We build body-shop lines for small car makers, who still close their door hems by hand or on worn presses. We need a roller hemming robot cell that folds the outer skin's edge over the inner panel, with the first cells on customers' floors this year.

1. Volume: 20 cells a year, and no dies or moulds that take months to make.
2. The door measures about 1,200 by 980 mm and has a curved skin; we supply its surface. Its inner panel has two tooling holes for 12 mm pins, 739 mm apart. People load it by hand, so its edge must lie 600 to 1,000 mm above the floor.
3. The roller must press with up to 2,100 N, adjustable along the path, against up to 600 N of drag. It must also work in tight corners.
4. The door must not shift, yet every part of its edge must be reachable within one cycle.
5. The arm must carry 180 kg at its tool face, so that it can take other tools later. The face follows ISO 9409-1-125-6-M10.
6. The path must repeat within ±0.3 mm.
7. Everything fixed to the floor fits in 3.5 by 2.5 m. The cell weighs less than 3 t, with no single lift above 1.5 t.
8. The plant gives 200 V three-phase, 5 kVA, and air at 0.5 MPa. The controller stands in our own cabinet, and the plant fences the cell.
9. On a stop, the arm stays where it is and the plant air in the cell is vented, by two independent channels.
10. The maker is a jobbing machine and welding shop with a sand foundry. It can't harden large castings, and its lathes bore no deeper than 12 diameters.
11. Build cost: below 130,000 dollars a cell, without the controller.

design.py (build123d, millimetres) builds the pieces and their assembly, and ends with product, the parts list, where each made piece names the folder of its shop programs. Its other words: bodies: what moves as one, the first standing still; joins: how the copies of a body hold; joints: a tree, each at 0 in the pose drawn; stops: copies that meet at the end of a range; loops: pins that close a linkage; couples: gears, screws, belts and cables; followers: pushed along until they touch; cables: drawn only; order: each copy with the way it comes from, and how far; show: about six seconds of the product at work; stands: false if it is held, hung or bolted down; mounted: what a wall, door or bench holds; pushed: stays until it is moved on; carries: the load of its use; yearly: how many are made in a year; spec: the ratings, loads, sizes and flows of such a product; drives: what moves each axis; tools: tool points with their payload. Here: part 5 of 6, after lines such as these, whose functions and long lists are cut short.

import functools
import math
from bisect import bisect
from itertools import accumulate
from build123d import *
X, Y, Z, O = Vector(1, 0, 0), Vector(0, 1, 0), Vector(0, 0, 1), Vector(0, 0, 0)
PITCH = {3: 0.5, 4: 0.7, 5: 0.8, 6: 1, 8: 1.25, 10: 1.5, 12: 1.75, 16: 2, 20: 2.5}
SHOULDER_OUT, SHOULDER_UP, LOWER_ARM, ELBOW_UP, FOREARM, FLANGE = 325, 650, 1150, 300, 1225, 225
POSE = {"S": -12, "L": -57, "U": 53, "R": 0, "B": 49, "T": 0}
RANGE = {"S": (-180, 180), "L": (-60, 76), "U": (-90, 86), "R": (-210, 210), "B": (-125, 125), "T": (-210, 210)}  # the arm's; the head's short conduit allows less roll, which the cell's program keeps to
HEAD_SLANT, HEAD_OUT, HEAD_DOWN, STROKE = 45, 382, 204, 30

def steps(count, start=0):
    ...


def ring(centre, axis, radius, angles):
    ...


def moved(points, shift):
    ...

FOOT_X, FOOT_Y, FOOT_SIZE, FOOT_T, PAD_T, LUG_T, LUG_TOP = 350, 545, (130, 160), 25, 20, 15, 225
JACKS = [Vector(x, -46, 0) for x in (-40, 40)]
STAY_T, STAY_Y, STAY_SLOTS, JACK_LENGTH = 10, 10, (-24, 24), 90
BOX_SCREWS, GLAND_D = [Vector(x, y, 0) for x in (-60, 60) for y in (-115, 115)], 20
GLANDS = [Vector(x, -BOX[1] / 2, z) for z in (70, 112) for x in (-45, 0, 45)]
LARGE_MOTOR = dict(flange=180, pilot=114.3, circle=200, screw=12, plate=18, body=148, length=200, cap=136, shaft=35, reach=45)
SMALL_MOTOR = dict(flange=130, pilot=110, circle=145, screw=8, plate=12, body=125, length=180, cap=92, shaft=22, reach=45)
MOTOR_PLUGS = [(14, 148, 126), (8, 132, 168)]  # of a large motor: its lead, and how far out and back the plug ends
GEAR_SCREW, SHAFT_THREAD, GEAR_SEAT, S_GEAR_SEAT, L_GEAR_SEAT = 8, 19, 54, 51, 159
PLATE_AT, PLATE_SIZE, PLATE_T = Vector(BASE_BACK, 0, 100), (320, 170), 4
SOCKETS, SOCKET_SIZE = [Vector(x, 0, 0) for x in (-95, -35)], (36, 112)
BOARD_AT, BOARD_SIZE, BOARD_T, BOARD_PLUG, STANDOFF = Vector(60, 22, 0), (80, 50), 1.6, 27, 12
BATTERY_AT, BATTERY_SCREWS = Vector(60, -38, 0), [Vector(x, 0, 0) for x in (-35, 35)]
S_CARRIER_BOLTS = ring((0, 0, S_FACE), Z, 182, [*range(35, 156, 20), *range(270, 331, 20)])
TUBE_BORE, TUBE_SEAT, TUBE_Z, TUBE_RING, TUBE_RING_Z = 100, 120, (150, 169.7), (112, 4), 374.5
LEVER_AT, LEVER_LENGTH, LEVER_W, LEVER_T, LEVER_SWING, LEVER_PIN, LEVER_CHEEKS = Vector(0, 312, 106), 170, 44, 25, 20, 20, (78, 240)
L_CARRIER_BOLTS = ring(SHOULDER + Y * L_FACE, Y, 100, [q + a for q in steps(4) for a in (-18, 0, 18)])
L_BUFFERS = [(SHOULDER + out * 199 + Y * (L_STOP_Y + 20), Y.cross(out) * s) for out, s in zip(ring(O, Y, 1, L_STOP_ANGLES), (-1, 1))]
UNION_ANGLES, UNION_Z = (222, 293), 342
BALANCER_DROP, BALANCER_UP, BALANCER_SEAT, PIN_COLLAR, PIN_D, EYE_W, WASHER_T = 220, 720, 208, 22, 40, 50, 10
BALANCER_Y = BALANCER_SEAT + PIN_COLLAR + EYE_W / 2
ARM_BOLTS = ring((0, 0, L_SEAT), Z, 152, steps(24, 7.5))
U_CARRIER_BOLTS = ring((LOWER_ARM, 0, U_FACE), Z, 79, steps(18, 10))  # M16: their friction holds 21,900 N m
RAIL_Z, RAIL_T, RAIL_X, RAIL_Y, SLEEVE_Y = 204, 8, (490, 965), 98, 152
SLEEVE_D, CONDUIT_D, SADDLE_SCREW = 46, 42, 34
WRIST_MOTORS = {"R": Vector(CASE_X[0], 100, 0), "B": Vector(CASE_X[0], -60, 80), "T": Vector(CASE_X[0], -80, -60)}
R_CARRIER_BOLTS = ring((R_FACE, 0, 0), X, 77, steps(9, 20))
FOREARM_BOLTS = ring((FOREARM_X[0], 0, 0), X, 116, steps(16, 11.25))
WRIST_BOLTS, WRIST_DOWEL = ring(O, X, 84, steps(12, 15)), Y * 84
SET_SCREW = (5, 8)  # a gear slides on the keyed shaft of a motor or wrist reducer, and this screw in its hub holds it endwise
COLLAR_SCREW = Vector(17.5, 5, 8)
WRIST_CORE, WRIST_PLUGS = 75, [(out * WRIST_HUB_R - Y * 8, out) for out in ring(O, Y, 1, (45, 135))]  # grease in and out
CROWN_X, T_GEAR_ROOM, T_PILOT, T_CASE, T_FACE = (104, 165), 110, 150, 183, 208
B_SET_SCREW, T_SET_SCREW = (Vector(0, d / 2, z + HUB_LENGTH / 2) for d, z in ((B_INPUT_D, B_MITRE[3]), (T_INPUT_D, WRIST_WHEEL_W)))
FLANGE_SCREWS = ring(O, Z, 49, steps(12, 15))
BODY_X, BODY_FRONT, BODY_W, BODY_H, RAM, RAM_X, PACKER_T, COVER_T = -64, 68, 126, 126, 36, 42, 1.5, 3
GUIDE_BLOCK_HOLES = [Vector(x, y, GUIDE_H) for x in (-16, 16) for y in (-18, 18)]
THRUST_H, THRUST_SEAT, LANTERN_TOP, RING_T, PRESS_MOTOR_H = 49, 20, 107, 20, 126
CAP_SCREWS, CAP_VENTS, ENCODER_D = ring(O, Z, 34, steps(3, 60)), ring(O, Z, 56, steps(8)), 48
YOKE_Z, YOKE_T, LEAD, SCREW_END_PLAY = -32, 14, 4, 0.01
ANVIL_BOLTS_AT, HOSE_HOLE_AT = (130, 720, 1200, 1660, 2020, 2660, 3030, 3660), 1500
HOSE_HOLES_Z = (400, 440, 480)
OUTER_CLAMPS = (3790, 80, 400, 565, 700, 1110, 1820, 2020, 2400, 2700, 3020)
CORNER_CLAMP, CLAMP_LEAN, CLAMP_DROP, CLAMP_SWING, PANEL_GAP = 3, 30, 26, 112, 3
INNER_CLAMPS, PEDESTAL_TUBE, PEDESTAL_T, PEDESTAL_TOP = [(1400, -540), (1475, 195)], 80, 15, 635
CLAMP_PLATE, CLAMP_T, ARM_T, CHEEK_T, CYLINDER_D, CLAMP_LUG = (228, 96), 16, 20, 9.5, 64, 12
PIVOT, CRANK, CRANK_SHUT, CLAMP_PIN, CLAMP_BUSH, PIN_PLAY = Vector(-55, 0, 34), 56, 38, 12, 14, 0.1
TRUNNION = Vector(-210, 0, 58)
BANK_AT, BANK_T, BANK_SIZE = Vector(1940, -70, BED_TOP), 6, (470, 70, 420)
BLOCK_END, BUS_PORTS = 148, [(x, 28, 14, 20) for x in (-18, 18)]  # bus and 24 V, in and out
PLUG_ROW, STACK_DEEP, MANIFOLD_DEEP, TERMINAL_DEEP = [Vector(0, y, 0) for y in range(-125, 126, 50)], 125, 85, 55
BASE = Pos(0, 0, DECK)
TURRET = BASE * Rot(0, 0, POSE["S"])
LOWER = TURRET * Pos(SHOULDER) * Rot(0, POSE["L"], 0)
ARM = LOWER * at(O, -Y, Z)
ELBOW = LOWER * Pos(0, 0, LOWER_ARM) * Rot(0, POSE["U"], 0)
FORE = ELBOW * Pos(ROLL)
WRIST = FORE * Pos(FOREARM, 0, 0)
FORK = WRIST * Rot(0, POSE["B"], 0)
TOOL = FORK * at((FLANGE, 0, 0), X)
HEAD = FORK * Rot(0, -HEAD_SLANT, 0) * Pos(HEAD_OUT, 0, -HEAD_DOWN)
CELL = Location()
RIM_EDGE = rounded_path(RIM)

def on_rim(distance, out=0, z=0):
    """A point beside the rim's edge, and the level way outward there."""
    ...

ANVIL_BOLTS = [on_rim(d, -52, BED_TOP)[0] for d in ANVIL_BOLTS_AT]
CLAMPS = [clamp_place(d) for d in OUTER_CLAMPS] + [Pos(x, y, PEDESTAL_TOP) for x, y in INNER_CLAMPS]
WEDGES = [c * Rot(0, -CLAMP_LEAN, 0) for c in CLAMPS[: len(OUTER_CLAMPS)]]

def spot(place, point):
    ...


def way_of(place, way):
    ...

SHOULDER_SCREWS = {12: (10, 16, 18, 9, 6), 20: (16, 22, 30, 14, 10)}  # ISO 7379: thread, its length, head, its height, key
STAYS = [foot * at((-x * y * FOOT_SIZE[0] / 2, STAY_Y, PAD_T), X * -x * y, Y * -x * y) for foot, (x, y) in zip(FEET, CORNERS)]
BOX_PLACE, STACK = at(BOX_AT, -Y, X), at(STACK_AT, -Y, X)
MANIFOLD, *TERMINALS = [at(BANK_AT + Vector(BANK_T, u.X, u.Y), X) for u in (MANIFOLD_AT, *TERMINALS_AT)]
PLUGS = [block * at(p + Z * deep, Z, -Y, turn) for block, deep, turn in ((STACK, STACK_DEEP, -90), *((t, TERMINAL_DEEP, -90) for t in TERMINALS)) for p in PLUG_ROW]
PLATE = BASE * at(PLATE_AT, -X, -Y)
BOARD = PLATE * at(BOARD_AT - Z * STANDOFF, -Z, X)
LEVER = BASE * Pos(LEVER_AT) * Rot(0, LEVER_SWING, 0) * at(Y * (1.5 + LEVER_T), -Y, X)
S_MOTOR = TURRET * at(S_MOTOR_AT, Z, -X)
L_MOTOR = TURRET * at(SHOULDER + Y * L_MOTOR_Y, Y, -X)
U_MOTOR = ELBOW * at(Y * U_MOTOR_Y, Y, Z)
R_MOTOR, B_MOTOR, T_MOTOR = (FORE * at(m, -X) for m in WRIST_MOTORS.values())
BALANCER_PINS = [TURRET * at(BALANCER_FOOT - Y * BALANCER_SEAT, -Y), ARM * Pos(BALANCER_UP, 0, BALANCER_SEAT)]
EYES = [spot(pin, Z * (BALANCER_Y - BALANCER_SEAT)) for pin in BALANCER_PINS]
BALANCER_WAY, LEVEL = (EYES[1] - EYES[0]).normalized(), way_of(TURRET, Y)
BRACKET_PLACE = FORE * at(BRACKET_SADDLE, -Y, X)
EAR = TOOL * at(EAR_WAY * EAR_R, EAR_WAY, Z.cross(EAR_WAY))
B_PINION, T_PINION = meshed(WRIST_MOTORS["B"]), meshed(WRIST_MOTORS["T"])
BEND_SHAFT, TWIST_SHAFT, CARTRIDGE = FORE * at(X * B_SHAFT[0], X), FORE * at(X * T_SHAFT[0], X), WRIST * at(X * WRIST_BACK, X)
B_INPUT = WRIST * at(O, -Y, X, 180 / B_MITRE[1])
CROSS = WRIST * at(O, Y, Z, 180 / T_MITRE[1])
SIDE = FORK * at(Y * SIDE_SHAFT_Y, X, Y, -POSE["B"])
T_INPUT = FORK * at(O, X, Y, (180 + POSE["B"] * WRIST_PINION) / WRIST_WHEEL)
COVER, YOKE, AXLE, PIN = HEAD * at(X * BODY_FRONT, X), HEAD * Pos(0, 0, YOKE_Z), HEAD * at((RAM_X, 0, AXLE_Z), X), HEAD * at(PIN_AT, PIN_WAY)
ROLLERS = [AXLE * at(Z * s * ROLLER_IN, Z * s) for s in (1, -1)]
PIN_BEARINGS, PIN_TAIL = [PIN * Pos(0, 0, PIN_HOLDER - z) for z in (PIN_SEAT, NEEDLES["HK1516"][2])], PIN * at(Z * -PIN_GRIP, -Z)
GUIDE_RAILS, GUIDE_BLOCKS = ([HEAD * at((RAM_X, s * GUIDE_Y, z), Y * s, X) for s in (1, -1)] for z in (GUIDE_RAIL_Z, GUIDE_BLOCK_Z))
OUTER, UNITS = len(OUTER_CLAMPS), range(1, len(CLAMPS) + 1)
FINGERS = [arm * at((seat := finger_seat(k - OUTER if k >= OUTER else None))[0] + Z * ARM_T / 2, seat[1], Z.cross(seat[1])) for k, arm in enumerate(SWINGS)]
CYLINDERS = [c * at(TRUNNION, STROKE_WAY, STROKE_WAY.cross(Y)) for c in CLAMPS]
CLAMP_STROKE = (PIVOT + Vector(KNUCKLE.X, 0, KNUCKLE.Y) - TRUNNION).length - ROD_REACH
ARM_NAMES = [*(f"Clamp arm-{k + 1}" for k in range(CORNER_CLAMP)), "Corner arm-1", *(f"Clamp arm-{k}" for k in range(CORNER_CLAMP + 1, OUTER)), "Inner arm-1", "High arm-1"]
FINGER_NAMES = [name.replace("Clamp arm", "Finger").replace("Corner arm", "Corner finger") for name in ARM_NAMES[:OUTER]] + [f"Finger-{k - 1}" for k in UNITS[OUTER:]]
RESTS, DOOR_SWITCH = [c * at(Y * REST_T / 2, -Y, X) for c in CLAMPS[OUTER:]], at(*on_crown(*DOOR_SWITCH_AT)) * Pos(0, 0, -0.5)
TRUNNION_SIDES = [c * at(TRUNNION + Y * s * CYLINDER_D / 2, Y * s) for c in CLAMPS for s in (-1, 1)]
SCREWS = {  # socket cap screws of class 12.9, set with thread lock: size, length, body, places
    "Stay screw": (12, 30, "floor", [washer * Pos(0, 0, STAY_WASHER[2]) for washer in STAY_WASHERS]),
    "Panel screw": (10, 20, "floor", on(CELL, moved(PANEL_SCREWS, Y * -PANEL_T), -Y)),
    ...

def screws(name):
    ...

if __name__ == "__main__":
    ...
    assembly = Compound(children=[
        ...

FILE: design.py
        *screws("Turret screw"),  # Turret screw
        *screws("Dog screw"),  # Dog screw
        *screws("Gear screw"),  # Gear screw
        *screws("S gear screw with thread lock"),  # S gear screw with thread lock
        *screws("L gear screw"),  # L gear screw
        *screws("S motor screw"),  # S motor screw
        *screws("L carrier screw"),  # L carrier screw
        *screws("L motor screw"),  # L motor screw
        *screws("Guard screw"),  # Guard screw
        *screws("Balancer screw"),  # Balancer screw
        *screws("Arm screw"),  # Arm screw
        *screws("U carrier screw"),  # U carrier screw
        *screws("Elbow cover screw"),  # Elbow cover screw
        *screws("Rail screw"),  # Rail screw
        *screws("Rail saddle screw"),  # Rail saddle screw
        *screws("U case screw"),  # U case screw
        *screws("U motor screw"),  # U motor screw
        *screws("R carrier screw"),  # R carrier screw
        *screws("Gear case screw"),  # Gear case screw
        *screws("Wrist motor screw"),  # Wrist motor screw
        *screws("Bracket screw"),  # Bracket screw
        *screws("Bracket saddle screw"),  # Bracket saddle screw
        *screws("Forearm screw"),  # Forearm screw
        *screws("Wrist screw"),  # Wrist screw
        *screws("Post screw"),  # Post screw
        *screws("Post saddle screw"),  # Post saddle screw
        *screws("B carrier screw"),  # B carrier screw
        *screws("Trunnion screw"),  # Trunnion screw
        *screws("Collar screw"),  # Collar screw
        *screws("B case screw"),  # B case screw
        *screws("Bend cover screw"),  # Bend cover screw
        *screws("Block screw"),  # Block screw
        *screws("Twist cover screw"),  # Twist cover screw
        *screws("T case screw"),  # T case screw
        *screws("Flange screw"),  # Flange screw
        *screws("Tool screw"),  # Tool screw
        *screws("Head saddle screw"),  # Head saddle screw
        *screws("Body screw"),  # Body screw
        *screws("Yoke cover screw"),  # Yoke cover screw
        *screws("Guide block screw"),  # Guide block screw
        *screws("Thrust screw"),  # Thrust screw
        *screws("Lantern screw"),  # Lantern screw
        *screws("Ring screw"),  # Ring screw
        *screws("Press motor screw"),  # Press motor screw
        *screws("Cap screw"),  # Cap screw
        *screws("Nut screw"),  # Nut screw
        *screws("Yoke screw"),  # Yoke screw
        *screws("Guide rail screw"),  # Guide rail screw
        *screws("Holder screw"),  # Holder screw
        *screws("Axle screw"),  # Axle screw
    ])


# ---------------------------------------------------------------- product


def each(name, count, first=1):
    return [f"{name}-{k}" for k in range(first, first + count)]


def one(*names):
    return [name if name[-1].isdigit() else f"{name}-1" for name in names]


def xyz(v):
    return [round(c, 6) for c in v]


def made(material, finish, *names):
    return {name: {"folder": name.lower().replace(" ", "_"), "material": material, "finish": finish} for name in names}


def bought(what, finish, material="steel", **grams):
    return {name.replace("_", " "): {"bought": what, "finish": finish, "material": material, "grams": g} for name, g in grams.items()}


def standard(what, *names):
    return {name: {"bought": what} for name in names}


def threads(points, way, size, depth, male=False):
    return [{"male": male, "d": size, "pitch": PITCH.get(size, 1), "from": xyz(p), "to": xyz(Vector(p) + way * depth)} for p in points]


BLUE, GREY, BLACK, YELLOW = "#1660d0 paint", "#bdbdc8 paint", "#1b1b1e paint", "#ecc040 paint"
MILD, IRON, LIGHT = "mild steel S235", "ductile iron", "aluminium 6061-T6"
LARGE_SERVO, SMALL_SERVO = (f"AC servo motor 200 V {kw} kW, 4800 rpm at most, with oil seal, brake and absolute encoder" for kw in (4.4, 1.3))
RATIO = {"S": 201, "L": 221, "U": 201, "R": 150, "B": 100, "T": 36}
FIRST_STAGE = {"S": 81 / 20, "R": 38 / 22}  # from input gear to centre gear, in the hollow reducers
REDUCER = {axis: f"cycloidal reducer with main bearings and seals, {size}, {RATIO[axis]}:1" for axis, size in zip(RATIO, ("hollow, 570 flange", "325 case", "295 flange", "hollow, 250 case, crossed rollers for a tilting moment of 4400 N m", "193 flange", "183 flange"))}

PIECES = {
    **made(MILD, GREY, "Floor pad", "Frame deck", "Frame end", "Frame side", "Frame lug", "Frame foot", "Foot stay", "Box panel", "Bed foot", "Bed lug", "Bed side", "Bed end", "Pedestal", "Pedestal top", "Rest", "High rest", "Valve stand", "Post foot", "Post", "Post cap"),
    **made(MILD, "#6f6a48 paint", "Bed deck"),
    **made("steel DC01", "#cfcdca paint", "Junction box", "Box door"),
    **made(MILD, BLACK, "Cable guard", "Cable rail", "Cable bracket", "Mount plate", "Gusset", "Back plate", "Conduit arm", "Yoke cover"),
    **made("structural steel S355", BLACK, "Conduit rod"),
    **made("structural steel S355", BLUE, "Stop lever", "Stop dog"),
    **made("steel DC01", "steel", "Packer", "Rest shim"),
    **made(MILD, BLUE, "Connector plate", "Elbow cover"),
    **made(IRON, BLUE, "Base", "Turret", "Lower arm", "Wrist base", "Wrist fork"),
    **made("cast iron", "#c4c4d0 paint", "Anvil"),  # its rim is polished, and left soft where a die shop would flame-harden the iron
    **made(LIGHT, "#c4c4d0 paint", "Clamp wedge"),
    **made(IRON, BLACK, "Clamp body"),
    **made("aluminium A356", BLUE, "Elbow housing", "Forearm"),
    **made(LIGHT, BLUE, "Gear case", "Bend cover", "Twist cover"),
    **made(LIGHT, "aluminium", "Centre tube", "Shaft support", "Cartridge", "Bearing block", "Coupling housing", "Motor ring", "Motor cap"),
    **made(LIGHT, "#202024 anodised", "Head body", "Thrust housing"),
    **made("case-hardening steel 16MnCr5", "steel", "Bend pinion", "Twist pinion", "Bend wheel", "Twist wheel", "Wrist pinion", "Wrist wheel"),
    **made("steel C45", "steel", "Support tube", "Trunnion", "Yoke", "Axle washer"),
    **made("alloy steel 42CrMo4", "steel", "Cross shaft", "Side shaft", "Roller axle"),
    **made("hardened shaft steel", "steel", "Bend shaft", "Twist shaft"),
    **made("alloy steel 42CrMo4", BLUE, "Balancer pin"),
    **made("steel C45", BLUE, "Balancer washer"),
    **made("steel C45", "yellow zinc steel", "Tool flange"),
    **made("alloy steel 42CrMo4", "blackened steel", "Ram", "Pin holder"),
    **made("tool steel O1", "polished steel", "Roller", "Pin roller"),
    **made(MILD, YELLOW, "Clamp arm", "Inner arm", "High arm", "Finger"),
    "Corner arm": {"folder": "clamp_arm", "material": MILD, "finish": BLACK},
    "Corner finger": {"folder": "finger", "material": MILD, "finish": BLACK},
    **made("FR4", "green", "Battery board"),
    **bought(LARGE_SERVO, BLACK, Large_motor=17500, Large_rotor=5500),
    **bought(SMALL_SERVO, BLACK, Wrist_motor=7000, Wrist_rotor=2200),
    **bought("AC servo motor 200 V 750 W, 2.39 N m rated, 7.16 N m peak, 6000 rpm at most, with brake and absolute encoder", BLACK, Press_motor=4200, Press_rotor=750),
    **bought(REDUCER["S"], BLUE, S_reducer_case=62000, S_reducer_carrier=96000, S_centre_gear=15000, S_input_gear=1000),
    **bought(REDUCER["L"], "steel", L_reducer_case=17000, L_reducer_carrier=40000, L_input_gear=1300),
    **bought(REDUCER["U"], "steel", U_reducer_case=12000, U_reducer_carrier=28000, U_input_gear=330),
    **bought(REDUCER["R"], BLUE, R_reducer_case=10000, R_reducer_carrier=10000, R_centre_gear=2200, R_input_gear=650),
    **bought(REDUCER["B"], "steel", B_reducer_case=3500, B_reducer_carrier=7000, B_input_shaft=300),
    **bought(REDUCER["T"], BLUE, T_reducer_case=3500, T_reducer_carrier=5000, T_input_shaft=180),
    **bought("gas spring balancer 26 kN, 180 stroke, with plain bearing eyes", BLUE, Balancer_cylinder=14000, Balancer_rod=11000),
    **bought(f"ground ball screw 20 x {LEAD}, 5000 rpm at most, with flanged nut and machined end", "steel", Ball_screw=380, Ball_nut=380),
    **bought("precision lock nut M15 x 1", "steel", Screw_lock_nut=25),
    **bought("disc coupling 40 x 52, keyed clamp hubs 12 and 14", "aluminium", "aluminium", Coupling=150),
    **bought("urethane buffer ring 36 x 26 x 6", "black rubber", "rubber", Buffer=4),
    **bought("hardened mitre gear, module 2.5, 26 teeth, bore 24, with a bearing seat 28", "steel", Bend_mitre_pinion=320),
    **bought("hardened mitre gear, module 2.5, 26 teeth, keyed bore 20, hub tapped M5", "steel", Bend_mitre_gear=320),
    **bought("hardened mitre gear, module 1.5, 24 teeth, bore 15", "steel", Twist_mitre_pinion=65),
    **bought("hardened mitre gear, module 1.5, 24 teeth, keyed bore 15", "steel", Twist_mitre_gear=40),
    **bought("needle roller bearing HK1512, 15 x 21 x 12", "steel", Needle_bearing=11),
    **bought("needle roller bearing with a closed end BK1512, 15 x 21 x 12", "steel", End_bearing=13),
    **bought("sealed needle roller bearing HK2518 RS, 25 x 32 x 18", "steel", Support_bearing=29),
    **bought("sealed needle roller bearing HK1516 2RS, 15 x 21 x 16", "steel", Pin_bearing=15),
    **bought("oil-filled sintered bronze bush 15 x 20 x 20", "bronze", "bronze", Steady_bush=18),
    **bought("clamping collar for bearings 25 x 45 x 14", "blackened steel", Shaft_collar=110),
    **bought("wedge anchor M16 for concrete, with washer and nut", "zinc steel", Anchor=125),
    **bought("plain bush, PTFE on steel, 12 x 14 x 20", "steel", Pivot_bush=6),
    **bought("plain bush, PTFE on steel, 12 x 14 x 12", "steel", Trunnion_bush=4),
    **bought("hardened dowel pin ISO 8734, 12 x 40", "steel", Pivot_pin=35),
    **bought("hardened dowel pin ISO 8734, 12 x 35", "steel", Knuckle_pin=31),
    **bought("shoulder screw ISO 7379, 12 x 16, M10", "blackened steel", Cylinder_screw=39),
    **bought("shoulder screw ISO 7379, 20 x 40, M16", "blackened steel", Lever_screw=200),
    **bought("set screw with dog point ISO 4028, M5 x 8, with locking patch", "blackened steel", Pin_keeper=1),
    **bought("set screw with cup point ISO 4029, M{} x {}, with locking patch".format(*SET_SCREW), "blackened steel", Gear_set_screw=1),
    **bought("large washer ISO 7094, 9 x 28 x 3", "blackened steel", Holder_washer=13),
    **bought("urethane stop buffer 25 x 15 with M8 stud", "black rubber", "rubber", Stop_buffer=20),
    **bought("hardened and ground locating pin 12 x 40, round, shank 8 m6", "steel", Round_locator=33),
    **bought("hardened and ground locating pin 12 x 40, diamond, shank 8 m6", "steel", Diamond_locator=20),
    **bought("flush inductive proximity switch 8 x 30, 24 V, with lead", "steel", Door_switch=10),
    **bought("two-channel safety dump valve 24 V 2 W with monitor switches, air plug and silencer", "#d8d6d0 paint", "aluminium", Dump_valve=900),
    **bought("angular-contact ball bearing 7202 B, 15 x 35 x 11, paired back to back", "steel", Thrust_bearing_outer=26, Thrust_bearing_inner=19),
    **bought("rail for a roller guide, size 20, 120 long", "blackened steel", Guide_rail=330),
    **bought("preloaded roller guide block, size 20, 44 x 86, static moment 460 N m", "blackened steel", Guide_block=400),
    **bought("push-in fitting M10 for tube 8", "brass", "brass", Tube_fitting=12),
    **bought("ring terminal M4 with toothed washer", "brass", "brass", Earth_lug=2),
    **bought("rubber cable sleeve 25 x 21 x 24", "black rubber", "rubber", Cable_bush=4),
    **bought("self-adhesive spacer washer 3.4 x 9 x 1", "grey plastic", "PA6", Door_spacer=0.1),
    **standard("CLINCH M3", "Door nut"),
    **bought("sealed ball bearing 6712, 60 x 75 x 7", "steel", Cheek_bearing_outer=36, Cheek_bearing_inner=26),
    **bought("parallel key DIN 6885 B 5 x 5 x 10", "steel", Key=2),
    **bought("pneumatic clamp cylinder 50 bore x 95, 0.5 MPa, with clevis and two reed switches 24 V", "aluminium", "aluminium", Air_cylinder=950, Piston_rod=550),
    **bought("valve manifold with bus node and silencer, six 5/2 solenoid valves 24 V 1 W, branch fittings and speed throttles", "#8d97a5 plastic", "aluminium", Valve_manifold=3200),
    **bought("sensor input block 24 V, six M12 sockets", "#c9c9bd plastic", "PBT-GF30", Input_block=700),
    **bought("remote input and output station 24 V, bus in and out, six M12 sockets", "#b9b7b2 plastic", "PBT-GF30", Signal_stack=1800),
    **bought("cable gland M20 with sealing insert", "grey plastic", "PA6", Cable_gland=9),
    **bought("lock nut M20 for a cable gland", "grey plastic", "PA6", Gland_nut=2),
    **bought("angled M12 plug", "black plastic", "PA6", Plug=35),
    **bought("terminal blocks on rail plate, 250 V 20 A", "grey plastic", "PA6", Terminal_rail=900),
    **bought("heavy-duty socket, 24 B housing, 400 V 35 A", "aluminium", "aluminium", Socket=420),
    **bought("lithium battery pack 3.6 V 8 Ah with holder and fuse", "black plastic", "ABS", Battery_pack=60),
    **bought("spacer bolt M3 x 12", "brass", "brass", Standoff=2),
    **bought("grease quick coupling M12", "steel", Grease_union=150),
    **bought("hose saddle clamp 46", "zinc steel", Sleeve_saddle=180),
    **bought("hose saddle clamp 42", "black plastic", "PA6", Conduit_saddle=60),
    **bought("swivel conduit holder 42 with tube clamp 22", "black plastic", "PA6", Conduit_holder=350),
    **standard(f"ISO4017 M20x{JACK_LENGTH}", "Jack screw"),
    **standard("ISO4032 M20", "Jack nut"),
    **standard("ISO7089 M12", "Stay washer"),
    **standard("ORING {}x{}".format(*TUBE_RING), "Tube seal"),
    **standard("ISO4026 M10x10", "Grease plug"),
    **{name: {"bought": f"ISO2338 {size}"} for name, size in {"Bend wheel pin": "6x14", "Bend mitre pin": "6x10", "Twist wheel pin": "5x32", "Twist mitre pin": "5x22", "Tool dowel": "10x30",
                                                           "Stay pin": "12x30", "Base dowel": "16x60", "Anvil dowel": "16x50", "Case dowel": "8x24", "Wrist dowel": "8x24", "Block dowel": "6x20"}.items()},
    **{f"{name} bearing {part}": {"bought": f"BEARING {number}"} for name, number in {"Shaft": 6005, "Small": 6902, "Roller": 6002}.items() for part in ("outer", "inner")},  # with rubber seals
    **{name: {"bought": f"ISO4762 M{size}x{length}"} for name, (size, length, _, _) in SCREWS.items()},
}
for name, tapped in {
    "Frame foot": threads(JACKS, Z, 20, FOOT_T),
    "Large rotor": threads([Z * -LARGE_MOTOR["reach"]], Z, GEAR_SCREW, SHAFT_THREAD),
    "Wrist rotor": threads([Z * -SMALL_MOTOR["reach"]], Z, GEAR_SCREW, SHAFT_THREAD),
    "S reducer carrier": threads(S_CARRIER_BOLTS, -Z, 12, 30),
    "L reducer case": threads(ARM_BOLTS, -Z, 12, 34),
    "L reducer carrier": threads(L_CARRIER_BOLTS, -Y, 16, 32),
    "U reducer carrier": threads(U_CARRIER_BOLTS, -Z, 16, 28),
    "R reducer case": threads(FOREARM_BOLTS, -X, 8, 24),
    "R reducer carrier": threads(R_CARRIER_BOLTS, X, 10, 17),
    "T reducer carrier": threads(moved(FLANGE_SCREWS, Z * (T_FACE - FLANGE)), -Z, 8, 18),
    "Press motor": threads(moved(CAP_SCREWS, Z * PRESS_MOTOR_H), -Z, 4, 10),
    "Ball screw": threads([Z * 42], Z, 15, 12, True),
    "Screw lock nut": threads([O], Z, 15, 10),
    "Guide block": threads(GUIDE_BLOCK_HOLES, -Z, 5, 8),
    "Pin keeper": threads([O], -Z, 5, 5.5, True),
    "Gear set screw": threads([O], Z, *SET_SCREW, True),
    "Bend mitre gear": threads([B_SET_SCREW], Y, *SET_SCREW),
    "Shaft collar": threads([COLLAR_SCREW - Y * 5.75], -Y, 5, 10),
    "Stop buffer": threads([O], -Z, 8, 12, True),
    "Lever screw": threads([O], -Z, *SHOULDER_SCREWS[LEVER_PIN][:2], True),
    "Cylinder screw": threads([O], -Z, *SHOULDER_SCREWS[CLAMP_PIN][:2], True),
    "Air cylinder": [t for s in (1, -1) for t in threads([Y * s * CYLINDER_D / 2], Y * -s, 10, 18)],
    "Standoff": threads([Z * STANDOFF], -Z, 3, 7) + threads([O], -Z, 3, PLATE_T, True),
    "Grease union": threads([O], -Z, 12, 12, True),
    "Cable gland": threads([O], -Z, GLAND_D, 9, True),
    "Gland nut": threads([O], Z, GLAND_D, 5),
    "Tube fitting": threads([O], -Z, 10, 8, True),
    "Plug": threads([O], -Z, 12, 9, True),
    "Signal stack": threads(moved(PLUG_ROW, Z * STACK_DEEP), -Z, 12, 10),
    "Input block": threads(moved(PLUG_ROW, Z * TERMINAL_DEEP), -Z, 12, 10),
}.items():
    PIECES[name]["threads"] = tapped

BODIES = {
    "floor": one("Base"),
    "stop lever": one("Stop lever"),
    "turret": one("Turret", "Centre tube", "Tube seal", "Stop dog", "S reducer carrier", "Large motor-1", "Large motor-2", "Cable guard", "L reducer carrier", "Balancer pin-1", "Balancer washer-1", "Balancer screw-1") + each("Grease union", 2) + each("Tube fitting", 4) + each("Stop buffer", 2),
    "lower arm": one("Lower arm", "L reducer case", "U reducer carrier", "Elbow cover", "Cable rail", "Balancer pin-2", "Balancer washer-2", "Balancer screw-2") + each("Grease plug", 3) + each("Sleeve saddle", 2),
    "elbow": one("Elbow housing", "U reducer case", "R reducer carrier", "Gear case", "End bearing", "Cable bracket", "Sleeve saddle-3", "Large motor-3", "Grease plug-10") + each("Case dowel", 2) + each("Wrist motor", 3) + each("Grease plug", 2, 6),
    "forearm": one("Forearm", "R reducer case", "Shaft support", "Support tube", "Support bearing", "Wrist dowel", "Cartridge", "Post foot", "Post", "Post cap", "Conduit rod", "Conduit holder", "Conduit saddle-1", "Wrist base", "B reducer carrier", "Trunnion", "Cheek bearing inner") + each("Shaft bearing outer", 2) + each("Small bearing outer", 2) + each("Grease plug", 2, 8),
    "fork": one("Wrist fork", "B reducer case", "Bend cover", "Grease plug-4", "Grease plug-5", "Cheek bearing outer", "Bearing block", "Twist cover", "T reducer case") + each("Small bearing outer", 2, 3) + each("Block dowel", 2),
    "flange": one("Tool flange", "T reducer carrier", "Mount plate", "Back plate", "Conduit arm", "Conduit saddle-2", "Head body", "Yoke cover", "Thrust housing", "Coupling housing", "Motor ring", "Press motor", "Motor cap") + each("Tool dowel", 2) + each("Gusset", 2) + each("Packer", 2) + each("Guide block", 2) + each("Thrust bearing outer", 2),
    "ram": one("Ram", "Yoke", "Ball nut", "Buffer", "Roller axle", "Pin holder", "Holder washer", "Pin keeper") + each("Guide rail", 2) + each("Roller bearing inner", 4) + each("Axle washer", 2) + each("Pin bearing", 2),
    "balancer": one("Balancer cylinder"),
    "balancer rod": one("Balancer rod"),
    **{f"{axis} rotor": one(f"Large rotor-{k}", f"{axis} input gear", screw) for k, (axis, screw) in enumerate(zip("SLU", ("S gear screw with thread lock", "L gear screw", "Gear screw-1")), 1)},
    "R rotor": one("Wrist rotor-1", "R input gear", "Gear screw-2"),
    "B rotor": one("Wrist rotor-2", "Bend pinion", "Gear set screw-1"),
    "T rotor": one("Wrist rotor-3", "Twist pinion", "Gear set screw-2"),
    **{f"{axis} centre gear": one(f"{axis} centre gear") for axis in FIRST_STAGE},
    "bend shaft": one("Bend shaft", "Steady bush", "Bend wheel", "Bend mitre pinion", "Needle bearing", "Shaft collar", "Small bearing outer-5") + each("Bend wheel pin", 2) + each("Bend mitre pin", 2) + each("Shaft bearing inner", 2),
    "bend input": one("B input shaft", "Bend mitre gear", "Gear set screw-3"),
    "twist shaft": one("Twist shaft", "Twist wheel", "Twist wheel pin", "Twist mitre pinion", "Twist mitre pin", "Small bearing inner-5"),
    "cross shaft": one("Cross shaft") + each("Twist mitre gear", 2) + each("Key", 2) + each("Small bearing inner", 2),
    "side shaft": one("Side shaft", "Twist mitre gear-3", "Wrist pinion") + each("Key", 2, 3) + each("Small bearing inner", 2, 3),
    "twist input": one("T input shaft", "Wrist wheel", "Gear set screw-4"),
    "press rotor": one("Press rotor", "Coupling", "Ball screw", "Screw lock nut") + each("Thrust bearing inner", 2),
    **{f"roller {k}": [f"Roller-{k}", *each("Roller bearing outer", 2, 2 * k - 1)] for k in (1, 2)},
    "pin roller": one("Pin roller"),
    **{f"clamp {k}": [ARM_NAMES[k - 1], FINGER_NAMES[k - 1], f"Finger screw-{k}", f"Knuckle pin-{k}", f"Pivot bush-{k}"] for k in UNITS},
    **{f"cylinder {k}": [f"Air cylinder-{k}", *each("Cylinder screw", 2, 2 * k - 1)] for k in UNITS},
    **{f"piston {k}": [f"Piston rod-{k}"] for k in UNITS},
}
for name, (_, _, body, places) in SCREWS.items():
    if body:
        BODIES[body] += each(name, len(places))


def joined(how, first, *others):
    return [[*one(first, other), how] for other in others]


JOINS = [
    *joined("weld", "Frame deck", *each("Frame end", 2), *each("Frame side", 2)),
    *(j for k in (1, 2) for j in joined("weld", f"Frame side-{k}", *each("Frame end", 2), f"Frame lug-{k}", f"Frame lug-{k + 2}", f"Frame foot-{k}", f"Frame foot-{k + 2}")),
    *([f"{a}-{k}", f"{b}-{k}", "weld"] for a, b in (("Frame lug", "Frame foot"), ("Floor pad", "Foot stay"), ("Bed lug", "Bed foot")) for k in range(1, 5)),
    *joined("weld", "Bed deck", *each("Bed side", 2), *each("Bed end", 2), *each("Pedestal", 2)),
    *(j for k in (1, 2) for j in joined("weld", f"Bed side-{k}", *each("Bed end", 2), *each("Bed lug", 2, 2 * k - 1))),
    *([f"Pedestal top-{k}", f"Pedestal-{k}", "weld"] for k in (1, 2)),
    *([f"Frame foot-{k}", f"Stay pin-{k}", "press"] for k in range(1, 5)),
    *joined("press", "Frame deck", *each("Base dowel", 2)),
    *joined("press", "Bed deck", *each("Anvil dowel", 2)),
    *joined("press", "Rest", "Round locator"),
    *joined("press", "High rest", "Diamond locator"),
    *joined("glue", "Anvil", "Door switch"),
    *joined("press", "S reducer carrier", "Centre tube"),
    *joined("press", "Centre tube", "Tube seal"),  # stretched into its groove
    *joined("press", "Elbow housing", *each("Case dowel", 2)),
    *joined("press", "Gear case", "End bearing"),
    *joined("press", "Junction box", *each("Door nut", 3)),
    *joined("glue", "Junction box", "Door spacer"),
    *joined("press", "Anvil", *each("Cable bush", 3)),
    *joined("weld", "Post", "Post foot", "Post cap", "Conduit rod"),
    *joined("weld", "Post foot", "Conduit rod"),
    *joined("clamp", "Conduit holder", "Conduit rod"),
    *joined("weld", "Mount plate", *each("Gusset", 2), "Conduit arm"),
    *joined("weld", "Back plate", *each("Gusset", 2)),
    *joined("press", "Forearm", "Shaft support", "Wrist dowel"),
    *joined("press", "Support tube", "Shaft support", "Support bearing"),
    *joined("press", "Cartridge", *each("Shaft bearing outer", 2)),
    *joined("press", "Bend shaft", "Bend wheel", "Bend mitre pinion", "Needle bearing"),
    *joined("press", "Bend shaft", "Steady bush"),  # on a long mandrel, whose pilot sizes the bush's bore last, after pressing
    *joined("glue", "Bend shaft", *each("Shaft bearing inner", 2)),  # retaining compound; pinion and collar hold the rings endwise
    *joined("clamp", "Shaft collar", "Bend shaft"),
    *joined("press", "Bend wheel", *each("Bend wheel pin", 2)),
    *joined("press", "Bend mitre pinion", "Small bearing outer-5", *each("Bend mitre pin", 2)),
    *joined("press", "Twist shaft", "Twist wheel", "Twist mitre pinion", "Twist wheel pin", "Twist mitre pin", "Small bearing inner-5"),
    *joined("press", "Trunnion", "Cheek bearing inner", *each("Small bearing outer", 2)),
    *joined("press", "Wrist fork", "Cheek bearing outer", *each("Block dowel", 2)),
    *joined("press", "Bearing block", *each("Small bearing outer", 2, 3)),
    *joined("press", "Cross shaft", *each("Twist mitre gear", 2), *each("Small bearing inner", 2)),
    *joined("press", "Side shaft", "Twist mitre gear-3", "Wrist pinion", *each("Small bearing inner", 2, 3)),
    *joined("press", "Tool flange", *each("Tool dowel", 2)),
    *joined("press", "Thrust housing", *each("Thrust bearing outer", 2)),
    *joined("clamp", "Coupling", "Ball screw", "Press rotor"),
    *joined("glue", "Cross shaft", *each("Key", 2)),
    *joined("glue", "Side shaft", *each("Key", 2, 3)),
    *joined("glue", "Ball nut", "Buffer"),
    *joined("press", "Ram", "Roller axle", "Pin holder"),
    *joined("press", "Roller axle", *each("Roller bearing inner", 4)),
    *(j for k in (1, 2) for j in joined("press", f"Roller-{k}", *each("Roller bearing outer", 2, 2 * k - 1))),
    *joined("press", "Pin holder", *each("Pin bearing", 2)),
    *(j for k in UNITS for j in joined("press", f"Clamp body-{k}", f"Pivot pin-{k}", *each("Trunnion bush", 2, 2 * k - 1)) + joined("press", ARM_NAMES[k - 1], f"Knuckle pin-{k}", f"Pivot bush-{k}")),
]


def joint(name, carrier, place, point=O, way=Z, moves=None, kind="hinge", **more):
    return {"name": name, "type": kind, "on": carrier, "moves": moves or name, "at": xyz(spot(place, point)), "axis": xyz(way_of(place, way)), **more}


def balancer_length(lean):
    return math.sqrt(BALANCER_UP**2 + BALANCER_DROP**2 + 2 * BALANCER_UP * BALANCER_DROP * math.cos(math.radians(lean)))


CHAIN = ["floor", "turret", "lower arm", "elbow", "forearm", "fork", "flange"]

JOINTS = [
    *(joint(axis, CHAIN[k], place, O, way, CHAIN[k + 1], range=[v - POSE[axis] for v in RANGE[axis]]) for k, (axis, place, way) in enumerate(zip(POSE, (BASE, LOWER, ELBOW, FORE, FORK, TOOL), (Z, Y, Y, X, Y, Z)))),
    joint("press", "flange", HEAD, X * RAM_X, -Z, "ram", "slide", range=[-2, STROKE]),
    joint("stop lever", "floor", LEVER, range=[0, 2 * LEVER_SWING]),
    joint("S rotor", "turret", S_MOTOR),
    joint("L rotor", "turret", L_MOTOR),
    joint("U rotor", "elbow", U_MOTOR),
    *(joint(f"{axis} rotor", "elbow", FORE, motor, X) for axis, motor in WRIST_MOTORS.items()),
    joint("S centre gear", "turret", TURRET),
    joint("R centre gear", "elbow", FORE, O, X),
    joint("bend shaft", "forearm", BEND_SHAFT),
    joint("twist shaft", "forearm", TWIST_SHAFT),
    joint("bend input", "forearm", B_INPUT),
    joint("cross shaft", "forearm", CROSS),
    joint("side shaft", "fork", SIDE),
    joint("twist input", "fork", T_INPUT),
    joint("press rotor", "flange", HEAD),
    *(joint(f"roller {k}", "ram", place) for k, place in enumerate(ROLLERS, 1)),
    joint("pin roller", "ram", PIN),
    joint("balancer", "turret", BALANCER_PINS[0], Z * (BALANCER_Y - BALANCER_SEAT)),
    joint("balancer rod", "balancer", CELL, EYES[1], BALANCER_WAY, kind="slide", range=[balancer_length(a) - balancer_length(POSE["L"]) for a in (RANGE["L"][1], 0)]),
    *(j for k, c, cylinder in zip(UNITS, CLAMPS, CYLINDERS) for j in (
        joint(f"clamp {k}", "floor", c, PIVOT, Y, range=[0, CLAMP_SWING]),
        joint(f"cylinder {k}", "floor", c, TRUNNION, Y),
        joint(f"piston {k}", f"cylinder {k}", cylinder, kind="slide", range=[0, CLAMP_STROKE]))),
]


def couple(follower, driver, ratio, a, b, **more):
    return {"follows": follower, "drive": driver, "ratio": ratio, "between": one(a, b), **more}


def drive(name, by, rated, peak, speed, **more):
    return {"joint": name, "by": by, "rated": rated, "peak": peak, "speed": speed, **more}


def put(place, way, travel, *names):
    return {"put": [name if name[0] == "@" else one(name)[0] for name in names], "from": xyz(way_of(place, way)), "travel": travel}


def screwed(name, numbers=None, travel=None):
    """A step for each direction from which a set's screws go in."""
    size, length, _, places = SCREWS[name]
    sets = {}
    for k in numbers or range(1, len(places) + 1):
        sets.setdefault(tuple(round(c, 4) for c in way_of(places[k - 1], Z)), []).append(k)
    return [put(places[ks[0] - 1], Z, travel or length + 5, *(f"{name}-{k}" for k in ks)) for ks in sets.values()]


def bearing(name, k, place, way, travel):
    return put(place, way, travel, f"{name} bearing outer-{k}", f"{name} bearing inner-{k}")


def group(name, first, *more):
    return {"group": name, "steps": [{"put": one(*first) if isinstance(first, tuple) else one(first)}, *more]}


def motor(axis, kind, k, place, gear, fastening=()):
    """A motor gets its gear, and goes in with it."""
    return [group(f"{axis} motor", (f"{kind} motor-{k}", f"{kind} rotor-{k}"), put(place, -Z, 60, gear), *fastening), put(place, Z, 200, f"@{axis} motor")]


def clamp_unit(k, *path):
    """A clamp is built on the bench, brought in along a path, and screwed down."""
    c, sides = CLAMPS[k - 1], (2 * k - 1, 2 * k)
    return [group(f"lever {k}", ARM_NAMES[k - 1], put(c, Y, 25, f"Pivot bush-{k}"), put(FINGERS[k - 1], -Z, 10, FINGER_NAMES[k - 1]), *screwed("Finger screw", [k]), put(CYLINDERS[k - 1], -Z, 50, f"Air cylinder-{k}", f"Piston rod-{k}"), put(c, Y, 40, f"Knuckle pin-{k}")),
            group(f"clamp {k}", f"Clamp body-{k}", *(put(TRUNNION_SIDES[n - 1], Z, 15, f"Trunnion bush-{n}") for n in sides), put(c, Z, 100, f"@lever {k}"), put(c, Y, 45, f"Pivot pin-{k}"),
                  *(put(TRUNNION_SIDES[n - 1], Z, 35, f"Cylinder screw-{n}") for n in sides)),
            {"put": [f"@clamp {k}"], "path": [xyz(way_of(c, v)) for v in path]}, *screwed("Clamp screw", range(4 * k - 3, 4 * k + 1))]


ORDER = [
    group("bed", "Bed deck", put(CELL, -Z, 20, *each("Bed side", 2)), put(CELL, -Z, 180, *each("Bed end", 2)), put(CELL, -Z, 210, *each("Bed lug", 4)), put(CELL, -Z, 20, *each("Bed foot", 4)),
          put(CELL, Z, 20, *each("Pedestal", 2)), put(CELL, Z, 20, *each("Pedestal top", 2)), put(CELL, Z, 20, *each("Rest shim", 2)), put(CELL, Z, 20, "Rest", "High rest"), *screwed("Rest screw"),
          put(CELL, Z, 20, "Round locator", "Diamond locator"), put(CELL, Z, 20, *each("Anvil dowel", 2)), *screwed("Deck screw")),
    {"put": ["@bed"]}, put(CELL, Z, 650, "Anvil"), put(DOOR_SWITCH, Z, 40, "Door switch"), put(CELL, on_rim(HOSE_HOLE_AT)[1], 40, *each("Cable bush", 3)),
    *({"put": [f"Anvil screw-{k}"], "path": [xyz(v) for v in (Z * 60, Vector(1500 - b.X, -200 - b.Y), Z * 700)]} for k, b in enumerate(ANVIL_BOLTS, 1)),
    *(step for k, s in zip(UNITS[OUTER:], (1, -1)) for step in clamp_unit(k, Z * 2, X * 60, Y * s * 100, X * 140, Z * 300)),
    put(CELL, Z, 20, "Valve stand"), *screwed("Stand screw"), put(CELL, X, 20, "Valve manifold", *each("Input block", 2)), *screwed("Bank screw"), put(CELL, X, 20, "Dump valve"), *screwed("Dump screw"), put(CELL, X, 15, *each("Plug", 12, 7)),
    *(step for k, w in enumerate(WEDGES, 1) for step in (put(w, Z, 40, f"Clamp wedge-{k}"), *screwed("Wedge screw", (2 * k - 1, 2 * k), 90), *clamp_unit(k, Z * 100))),
    put(CELL, Z, 20, *each("Floor pad", 4)), put(CELL, Z, 30, *each("Anchor", 8)),
    group("frame", "Frame deck", put(CELL, -Z, 30, *each("Frame side", 2)), put(CELL, -Z, 120, *each("Frame end", 2)), put(CELL, -Z, 30, *each("Frame foot", 4)),
          put(CELL, -Y, 150, "Frame lug-1", "Frame lug-3"), put(CELL, Y, 150, "Frame lug-2", "Frame lug-4"), put(CELL, Z, 30, *each("Jack nut", 8)), put(CELL, Z, 100, *each("Jack screw", 8))),
    put(CELL, Z, 100, "@frame"), put(CELL, Z, 100, *each("Foot stay", 4)), *(put(stay, Z, 10, *each("Stay washer", 2, 2 * k - 1)) for k, stay in enumerate(STAYS, 1)), *screwed("Stay screw"),
    *(put(stay, Z, 35, f"Stay pin-{k}") for k, stay in enumerate(STAYS, 1)),
    put(CELL, Z, 30, *each("Base dowel", 2)), put(CELL, Z, 100, "Base"), *screwed("Base screw"), put(CELL, Y, 30, "Stop lever"), put(CELL, Y, 70, "Lever screw"),
    put(CELL, Z, 130, "S reducer case", "S reducer carrier", "S centre gear"), *screwed("S case screw"),
    group("centre tube", "Centre tube", {"put": one("Tube seal"), "in_place": "opened"}), put(CELL, Z, 220, "@centre tube"),
    group("turret", "Turret", put(TURRET, -Z, 20, "Stop dog"), *screwed("Dog screw"), *(put(TURRET, out, 15, f"Stop buffer-{k}") for k, (_, out) in enumerate(L_BUFFERS, 1))),
    put(CELL, Z, 140, "@turret"), *screwed("Turret screw"), put(CELL, Z, 20, *each("Tube fitting", 4)), put(CELL, Z, 100, "Cable guard"), *screwed("Guard screw"),
    *motor("S", "Large", 1, S_MOTOR, "S input gear", screwed("S gear screw with thread lock")), *screwed("S motor screw"),
    put(TURRET, -Y, 200, "L reducer case", "L reducer carrier"), *screwed("L carrier screw"),
    {**put(ARM, Z, 200, "Lower arm"), "turn": {"at": xyz(LOWER.position), "axis": xyz(LEVEL), "angle": -POSE["L"]}}, *screwed("Arm screw"),  # the arm goes on upright
    *motor("L", "Large", 2, L_MOTOR, "L input gear", screwed("L gear screw")), *screwed("L motor screw"),
    put(ARM, Z, 30, "Cable rail"), *screwed("Rail screw"), put(ARM, Z, 30, *each("Sleeve saddle", 2)), *screwed("Rail saddle screw"),
    put(ARM, Z, 30, *each("Balancer pin", 2)), put(ARM, Z, 100, "Balancer cylinder", "Balancer rod"), put(ARM, Z, 20, *each("Balancer washer", 2)), *screwed("Balancer screw"),
    group("elbow", "Elbow housing", put(ELBOW, -Y, 130, "U reducer case", "U reducer carrier"), *screwed("U case screw"), put(FORE, X, 130, "R reducer case", "R reducer carrier", "R centre gear"), *screwed("R carrier screw"),
          put(ELBOW, -Z, 20, "Grease plug-10"), put(FORE, -X, 20, *each("Case dowel", 2))),
    put(ELBOW, Y, 100, "@elbow"), *screwed("U carrier screw"), put(ARM, Z, 80, *each("Grease plug", 3)), put(ARM, Z, 30, "Elbow cover"), *screwed("Elbow cover screw"),
    *motor("U", "Large", 3, U_MOTOR, "U input gear", screwed("Gear screw", [1])), *screwed("U motor screw"),
    group("forearm", "Forearm", put(FORE, -X, 100, "Shaft support"), put(FORE, -X, 100, "Support tube"), put(FORE, -X, 25, "Support bearing"), put(FORE, X, 20, "Wrist dowel")),
    put(FORE, X, 170, "@forearm"), *screwed("Forearm screw"),
    group("twist shaft", "Twist shaft", bearing("Small", 5, FORE, X, 40), put(FORE, X, 40, "Twist mitre pinion"), put(FORE, Y, 30, "Twist mitre pin")),
    group("bend shaft", "Bend shaft", put(FORE, -X, 640, "Steady bush"), put(FORE, -X, 30, "Needle bearing")),
    group("shafts", "Cartridge", bearing("Shaft", 1, FORE, -X, 20), bearing("Shaft", 2, FORE, X, 20), put(FORE, -X, 240, "@bend shaft"),
          put(FORE, X, 40, "Bend mitre pinion"), put(FORE, Y, 20, "Bend mitre pin-1"), put(FORE, -Y, 20, "Bend mitre pin-2"), put(FORE, -X, 980, "Shaft collar"), *screwed("Collar screw"), put(FORE, X, 1300, "@twist shaft")),
    put(FORE, X, 1050, "@shafts"),
    put(FORE, -X, 70, "Bend wheel"), put(FORE, Y, 20, "Bend wheel pin-1"), put(FORE, -Y, 20, "Bend wheel pin-2"), put(FORE, -X, 40, "Twist wheel"), put(FORE, Y, 40, "Twist wheel pin"),
    group("gear case", "Gear case", put(FORE, -X, 20, "End bearing")), put(FORE, -X, 100, "@gear case"), *screwed("Gear case screw"), put(FORE, Z, 20, "Grease plug-6"), put(FORE, Y, 20, "Grease plug-7"),
    *motor("R", "Wrist", 1, R_MOTOR, "R input gear", screwed("Gear screw", [2])), *motor("B", "Wrist", 2, B_MOTOR, "Bend pinion", [put(B_PINION, Y, 15, "Gear set screw-1")]),
    *motor("T", "Wrist", 3, T_MOTOR, "Twist pinion", [put(T_PINION, Y, 15, "Gear set screw-2")]), *screwed("Wrist motor screw"),
    put(FORE, -Y, 30, "Cable bracket"), *screwed("Bracket screw"), put(FORE, -Y, 30, "Sleeve saddle-3"), *screwed("Bracket saddle screw"),
    put(FORE, X, 260, "Wrist base"), *({"put": [f"Wrist screw-{k}"], "path": [xyz(way_of(WRIST, v)) for v in (X * 60, bolt)]} for k, bolt in enumerate(WRIST_BOLTS, 1)),
    *(put(WRIST, out, 20, f"Grease plug-{k}") for k, (_, out) in enumerate(WRIST_PLUGS, 8)), group("fork", "Wrist fork", put(FORK, Y, 30, *each("Block dowel", 2))), put(FORK, X, 200, "@fork"),
    group("bend reducer", ("B reducer case", "B reducer carrier", "B input shaft"), put(WRIST, Y, 40, "Bend mitre gear"), put(B_INPUT, Y, 15, "Gear set screw-3")),
    put(WRIST, -Y, 130, "@bend reducer"), *screwed("B carrier screw"), *screwed("B case screw"), put(WRIST, -Y, 20, "Bend cover"), *screwed("Bend cover screw"), put(WRIST, -Y, 20, "Grease plug-4"),
    group("cross shaft", "Cross shaft", bearing("Small", 2, CROSS, Z, 20)),
    group("trunnion", "Trunnion", bearing("Cheek", 1, WRIST, Y, 30), bearing("Small", 1, CROSS, -Z, 15), put(CROSS, Z, 50, "@cross shaft"), *({"put": [f"Key-{k}"], "path": [xyz(way_of(CROSS, v)) for v in (X * 5, Z * out)]} for k, out in ((1, -30), (2, 30))), put(CROSS, -Z, 15, "Twist mitre gear-1"), put(CROSS, Z, 15, "Twist mitre gear-2")),
    put(WRIST, Y, 70, "@trunnion"), *screwed("Trunnion screw"),
    group("twist reducer", ("T reducer case", "T reducer carrier", "T input shaft"), put(FORK, -X, 30, "Wrist wheel"), put(T_INPUT, Y, 15, "Gear set screw-4")),
    put(FORK, X, 70, "@twist reducer"), *screwed("T case screw"),
    group("side shaft", "Side shaft", bearing("Small", 4, SIDE, Z, 30)),
    group("bearing block", "Bearing block", bearing("Small", 3, SIDE, -Z, 15), put(SIDE, Z, 110, "@side shaft"), put(SIDE, X, 60, *each("Key", 2, 3)), put(SIDE, -Z, 15, "Twist mitre gear-3"), put(SIDE, Z, 20, "Wrist pinion")),
    put(FORK, Y, 50, "@bearing block"), *screwed("Block screw"), put(FORK, Y, 50, "Twist cover"), *screwed("Twist cover screw"), put(FORK, Y, 20, "Grease plug-5"),
    group("tool flange", "Tool flange", put(TOOL, Z, 30, *each("Tool dowel", 2))), put(TOOL, Z, 20, "@tool flange"), *screwed("Flange screw"),
    group("post", "Post foot", put(FORE, Z, 20, "Post"), put(FORE, Z, 20, "Post cap"), put(FORE, X, 20, "Conduit rod"), put(FORE, X, 50, "Conduit holder")),
    put(FORE, Z, 30, "@post"), *screwed("Post screw"), put(FORE, Z, 20, "Conduit saddle-1"), *screwed("Post saddle screw"),
    group("bracket", "Mount plate", put(TOOL, Z, 20, *each("Gusset", 2)), put(HEAD, X, 100, "Back plate"), put(EAR, Z, 20, "Conduit arm"), put(EAR, Z, 20, "Conduit saddle-2"), *screwed("Head saddle screw")),
    put(TOOL, Z, 100, "@bracket"), *screwed("Tool screw"),
    group("nut", "Yoke", put(HEAD, Z, 100, "Ball nut", "Ball screw"), *screwed("Nut screw"), put(HEAD, Z, 100, "Buffer")),
    group("pin", "Pin holder", put(PIN, Z, 60, "Pin bearing-1"), put(PIN, Z, 20, "Pin bearing-2"), put(PIN, Z, 70, "Pin roller"), put(PIN, Y, 12, "Pin keeper")),
    group("ram", "Ram", *(put(rail, Z, 10, f"Guide rail-{k}") for k, rail in enumerate(GUIDE_RAILS, 1)), *screwed("Guide rail screw"), put(HEAD, Z, 120, *each("Guide block", 2)),
          put(PIN, Z, 35, "@pin"), put(PIN_TAIL, Z, 20, "Holder washer"), *screwed("Holder screw")),
    group("head", "Head body", put(HEAD, X, 70, "@ram"), *screwed("Guide block screw"), put(HEAD, Z, 120, "@nut"), *screwed("Yoke screw"), put(HEAD, X, 20, "Yoke cover"), *screwed("Yoke cover screw"),
          put(HEAD, Z, 90, "Thrust housing"), *screwed("Thrust screw"), bearing("Thrust", 1, HEAD, Z, 70), bearing("Thrust", 2, HEAD, Z, 60),
          put(HEAD, Z, 50, "Screw lock nut"), put(HEAD, Z, 50, "Coupling housing"), *screwed("Lantern screw"), put(HEAD, Z, 60, "Coupling"), put(HEAD, Z, 20, "Motor ring"), *screwed("Ring screw"),
          put(HEAD, Z, 60, "Press motor", "Press rotor"), *screwed("Press motor screw"), put(HEAD, Z, 100, "Motor cap"), *screwed("Cap screw"), put(AXLE, Z, 100, "Roller axle"),
          *(step for k, r in enumerate(ROLLERS, 1) for step in (group(f"roller {k}", f"Roller-{k}", bearing("Roller", 2 * k - 1, r, -Z, 15), bearing("Roller", 2 * k, r, Z, 20)), put(r, Z, 30, f"@roller {k}"), put(r, Z, 10, f"Axle washer-{k}"))),
          *screwed("Axle screw")),
    put(HEAD, X, 100, "@head"), put(HEAD, -Z, 140, *each("Packer", 2)), *screwed("Body screw"),
    *(put(TURRET, out, 20, f"Grease union-{k}") for k, out in enumerate(ring(O, Z, 1, UNION_ANGLES), 1)),
    group("connector plate", "Connector plate", put(PLATE, Z, 30, *each("Socket", 2)), *screwed("Socket screw"), put(PLATE, -Z, 10, "Earth lug"), *screwed("Earth screw"), put(PLATE, -Z, 10, *each("Standoff", 4)), put(PLATE, -Z, 10, "Battery board"), put(PLATE, -Z, 10, "Battery pack"), *screwed("Board screw")),
    put(PLATE, Z, 40, "@connector plate"), *screwed("Plate screw"),
    put(CELL, -Y, 20, "Box panel"), *screwed("Panel screw"), put(CELL, -Y, 20, "Junction box"), put(CELL, -Y, 180, "Terminal rail"), *screwed("Box screw"),
    put(CELL, -Z, 20, *each("Cable gland", len(GLANDS))), {"put": each("Gland nut", len(GLANDS)), "path": [xyz(Z * 12), xyz(Y * -150)]},
    {"put": each("Door nut", 2), "path": [xyz(Z * -5), xyz(Y * -40)]}, {"put": ["Door nut-3"], "path": [xyz(Z * 5), xyz(Y * -40)]}, put(CELL, -Z, 10, "Door spacer"), put(CELL, -Y, 30, "Box door"), *screwed("Door screw"),
    put(CELL, -Y, 20, "Signal stack"), *screwed("Stack screw"), put(CELL, -Y, 15, *each("Plug", 6)),
]


def route(d, finish, *legs):
    """A cable along legs of (body, place, points); a point may give its way after its three coordinates."""
    marks = [(body, place, tuple(p)) for body, place, points in legs for p in points]
    spots = [spot(place, p[:3]) for _, place, p in marks]
    runs = [(b - a).normalized() for a, b in zip(spots, spots[1:])]
    ways = [way_of(place, p[3:]) if len(p) > 3 else a + b for (_, place, p), a, b in zip(marks, runs[:1] + runs, runs + runs[-1:])]
    return {"d": d, "finish": finish, "through": [[body, xyz(s), xyz(way.normalized())] for (body, _, _), s, way in zip(marks, spots, ways)]}


def port_end(port, way):
    x, z, _, length = port
    return x, BLOCK_END + length, z, 0, way, 0


def into_box(gland, offset=O):
    """Through a gland of the junction box to its terminals."""
    g = GLANDS[gland] + offset
    return "floor", BOX_PLACE, [(g.X, g.Y - 25, g.Z, 0, 1, 0), (g.X, g.Y + 10, g.Z, 0, 1, 0), (math.copysign(30, g.X), -70, 46)]


def from_stand(shift):
    """From behind the valve stand, through the anvil's top bush and along the floor to the junction box; shift lays two leads side by side."""
    (outer, way), (inner, _) = (on_rim(HOSE_HOLE_AT, out, HOSE_HOLES_Z[2] + shift) for out in (0, -120))
    floor = [(1600, -80, 450), (1450, -150, 200), (1250, -200, 12), (800, -250, 8), (170, -400, 10), (125, -550, 50)]
    return "floor", CELL, [BANK_AT + Vector(-28, 2 * shift - 20, 330), (*outer, *-way), (*inner, *-way), *moved(floor, Y * 2 * shift)]


def valve_of(k):
    """Outer clamps on one valve stand far apart, so that the panel stays held when they open; the last valve has the inner ones."""
    return (k - 1) % 5 if k <= OUTER else 5


def round_anvil(start, stop, out, z):
    """Along the anvil's foot, between two distances on its rim."""
    count = max(1, round(abs(stop - start) / 110))
    marks = [d for k in range(count + 1) if min(abs((d := start + (stop - start) * k / count) - c) for c in RIM_CORNERS) > 45 or k in (0, count)]
    marks += [d for c in RIM_CORNERS for d in (c - 35, c, c + 35) if min(start, stop) + 10 < d < max(start, stop) - 10]
    return "floor", CELL, [on_rim(d, out, z)[0] for d in sorted(marks, reverse=stop < start)]


def clamp_lines(k):
    """The two air hoses and the switch lead of a clamp, to the valve stand."""
    cylinder, station, z = CYLINDERS[k - 1], PLUG_ROW[valve_of(k)], 312 + 10 * ((k - 1) % 7)
    d = (OUTER_CLAMPS[k - 1] + 200) % RIM_EDGE.length - 200 if k <= OUTER else HOSE_HOLE_AT
    near = d < BANK_ENDS[0]
    for n, start in enumerate(([(0, 46, -162, 0, 1, 0), (-20, 100, -175)], [(0, 46, -36, 0, 1, 0), (-25, 110, -80)], [(47, 0, -126, 1, 0, 0), (75, 45, -120), (10, 125, -135)])):
        out, lead = 9 + 11 * n, n == 2
        stop = BANK_ENDS[1] if lead and not near else BANK_ENDS[0]
        if k > OUTER:
            hole, way = on_rim(d, 0, HOSE_HOLES_Z[k - OUTER - 1])
            hole += ring(O, way, 6, steps(3))[n]
            foot, side_way = Vector(*INNER_CLAMPS[k - OUTER - 1], 0), 1 if k == OUTER + 1 else -1
            way_down = [("floor", CELL, [foot + Vector(-260, 70, 500), foot + Vector(-130, 130 * side_way, 400), (*(hole - way * 150), *way), (*(hole - way * 5), *way)]), round_anvil(d + (70 if lead else -70), stop, 35, hole.Z)]
        else:
            join = min(d + 150, stop - 30) if near else max(d - 150, BANK_ENDS[1] + 30)
            way_down = [("floor", CELL, [on_rim(join - (90 if near else -60), 80 + 10 * n, z + 35)[0]]), round_anvil(join, stop, out, z)]
        if lead:
            plug = PLUGS[len(PLUG_ROW) + min(k - 1, OUTER)]  # the inner clamps' switches are in series, on one plug
            side_y = -1 if near else 1
            bank = [("floor", CELL, [BANK_AT + Vector(10, side_y * (BANK_SIZE[0] / 2 + 45), 45), BANK_AT + Vector(130, side_y * (BANK_SIZE[0] / 2 + 10), 30)]), ("floor", plug, [(85, 0, 50), (34, 0, 14, -1, 0, 0)])]
        else:
            bank = [("floor", MANIFOLD, [(-135, station.Y * 0.6 - 45 + 10 * n, -10), (-85, station.Y - 10 + 20 * n, 45), (-50, station.Y - 10 + 20 * n, 62, 1, 0, 0)])]
        yield route(6 if lead else 8, "white plastic" if lead else RUBBER, (f"cylinder {k}", cylinder, start), *way_down, *bank)


RUBBER, LEADS, BANK_ENDS, RIM_CORNERS = "black rubber", "#7c8890 plastic", (1150, 1735), (-10, 1892, 2816)
SLEEVE_END, CONDUIT_START, HARNESS_FORK = (-375, -165, -40), (-125, 42, 105), (-45, 55, 520)
HOSE_UP = SLEEVE_D / 2 + 5

# Supply, from the controller's cabinet through the two sockets in the base (5 kVA, three-phase 200 V):
#   servo bus 300 V: an amplifier for each motor; S, L, U 33 A rated, 84 A peak on 5.5 mm2; R, B, T 11 A rated, 28 A peak on 2 mm2;
#   press 4.4 A rated on 0.75 mm2, held by its amplifier to 8.3 A peak
#   brakes 24 V, 1 A each, from the brake board, in each motor's power lead; they hold when the current is off
#   encoders 5 V, 0.15 A each, serial, in each motor's thin lead; 3.6 V backup from the battery board behind the sockets
#   earth: a core in each motor's lead, and a lead from the socket to the connector plate; the cabinet holds the breaker and the fuses
#   bus and 24 V, fused at 2 A, from the second socket to the junction box; from there to the signal stack and back, then on to the manifold
#   with its six valves of 1 W, and to the input blocks with two reed switches for each clamp
#   the signal stack's six sockets, through the box's terminals: the anvil's door switch, the dump valve's two monitor switches, and three for the plant's line
#   air 0.5 MPa, from the plant's filter and regulator through the dump valve to the manifold; a valve works two or three clamps,
#   and the roller enters a zone only when its clamps report open
# The cell works behind the plant's fence, and is loaded with the drives cut.
# Stop circuit: the two channels of the stop buttons and gate switches, in the cabinet, open the servo bus's contactors and drop all brakes.
#   They also cut the valves' own 24 V, and each feeds one coil of the dump valve by the stop lead, so that all thirteen clamps are vented.
CABLES = [
    route(SLEEVE_D, "#a9a2a0 fabric",
          ("floor", BASE, [(-570, 65, 100, 1, 0, 0), (-340, 30, 70), (-150, 0, 28, 1, 0, 0), (0, 0, 178, 0, 0, 1)]),
          ("turret", TURRET, [(0, 0, 400, 0, 0, 1), (*HARNESS_FORK, -0.7, 0.5, 0.5)])),
    route(SLEEVE_D, "#a9a2a0 fabric",
          ("turret", TURRET, [(*HARNESS_FORK, -0.7, 0.5, 0.5), (-175, 120, 545), (-330, 80, 495), (-400, -60, 450), (-345, -200, 415), (-200, -246, 398, 1, 0, 0), (-30, -246, 402), (110, -280, 450), (250, -345, 570), (275, -345, 700)]),
          ("lower arm", ARM, [(175, -5, 345), (305, 75, 340), (RAIL_X[0] - 15, SLEEVE_Y, RAIL_Z + RAIL_T + HOSE_UP, 1, 0, 0), (RAIL_X[0] + 60, SLEEVE_Y, RAIL_Z + RAIL_T + HOSE_UP, 1, 0, 0), (RAIL_X[1] + 15, SLEEVE_Y, RAIL_Z + RAIL_T + HOSE_UP, 1, 0, 0), (1185, 165, 235)]),
          ("elbow", FORE, [(-400, -195, -355)]), ("elbow", BRACKET_PLACE, [(0, -15, HOSE_UP, 0, 1, 0), (0, 15, HOSE_UP, 0, 1, 0)]), ("elbow", FORE, [SLEEVE_END])),
    *(route(20, RUBBER, ("floor", PLATE, [(s.X, 0, -22, 0, 0, -1)]), ("floor", BASE, [(-570, 65 + dy, 100, 1, 0, 0)])) for s, dy in zip(SOCKETS, (10, -10))),
    route(4, "red plastic", ("floor", PLATE, [(BATTERY_AT.X + 20, BATTERY_AT.Y, -18, 0, 0, -1), (BATTERY_AT.X + 24, -8, -42)]), ("floor", BOARD, [(BOARD_PLUG, 0, 9, 0, 0, -1)])),
    route(4, RUBBER, ("floor", BOARD, [(-BOARD_PLUG, 0, 9, 0, 0, 1)]), ("floor", BASE, [(-590, 5, 118), (-570, 60, 114)])),
    *(route(d, RUBBER, ("turret", S_MOTOR, [(x, 0, z, 1, 0, 0), (x + 55, -25, z + 10), (x + 20, -105, z + 20)]), ("turret", TURRET, [(-175, 120, 545), HARNESS_FORK])) for d, x, z in MOTOR_PLUGS),
    *(route(d, RUBBER, ("turret", L_MOTOR, [(x, 0, z, 1, 0, 0), (x + 110, 0, z)]), ("turret", TURRET, [HARNESS_FORK])) for d, x, z in MOTOR_PLUGS),
    *(route(d, RUBBER, ("elbow", U_MOTOR, [(x, 0, z, 1, 0, 0)]), ("elbow", ELBOW, [(x, y, z) for x, z in ((55, 185), (150, 140), (235, 92), (320, 122), (325, 200), (235, 245), (0, 270))] + [(-330, y - 50, 235), (-440, -20, 215)]), ("elbow", FORE, [SLEEVE_END])) for (d, x, z), y in zip(MOTOR_PLUGS, (222, 240))),
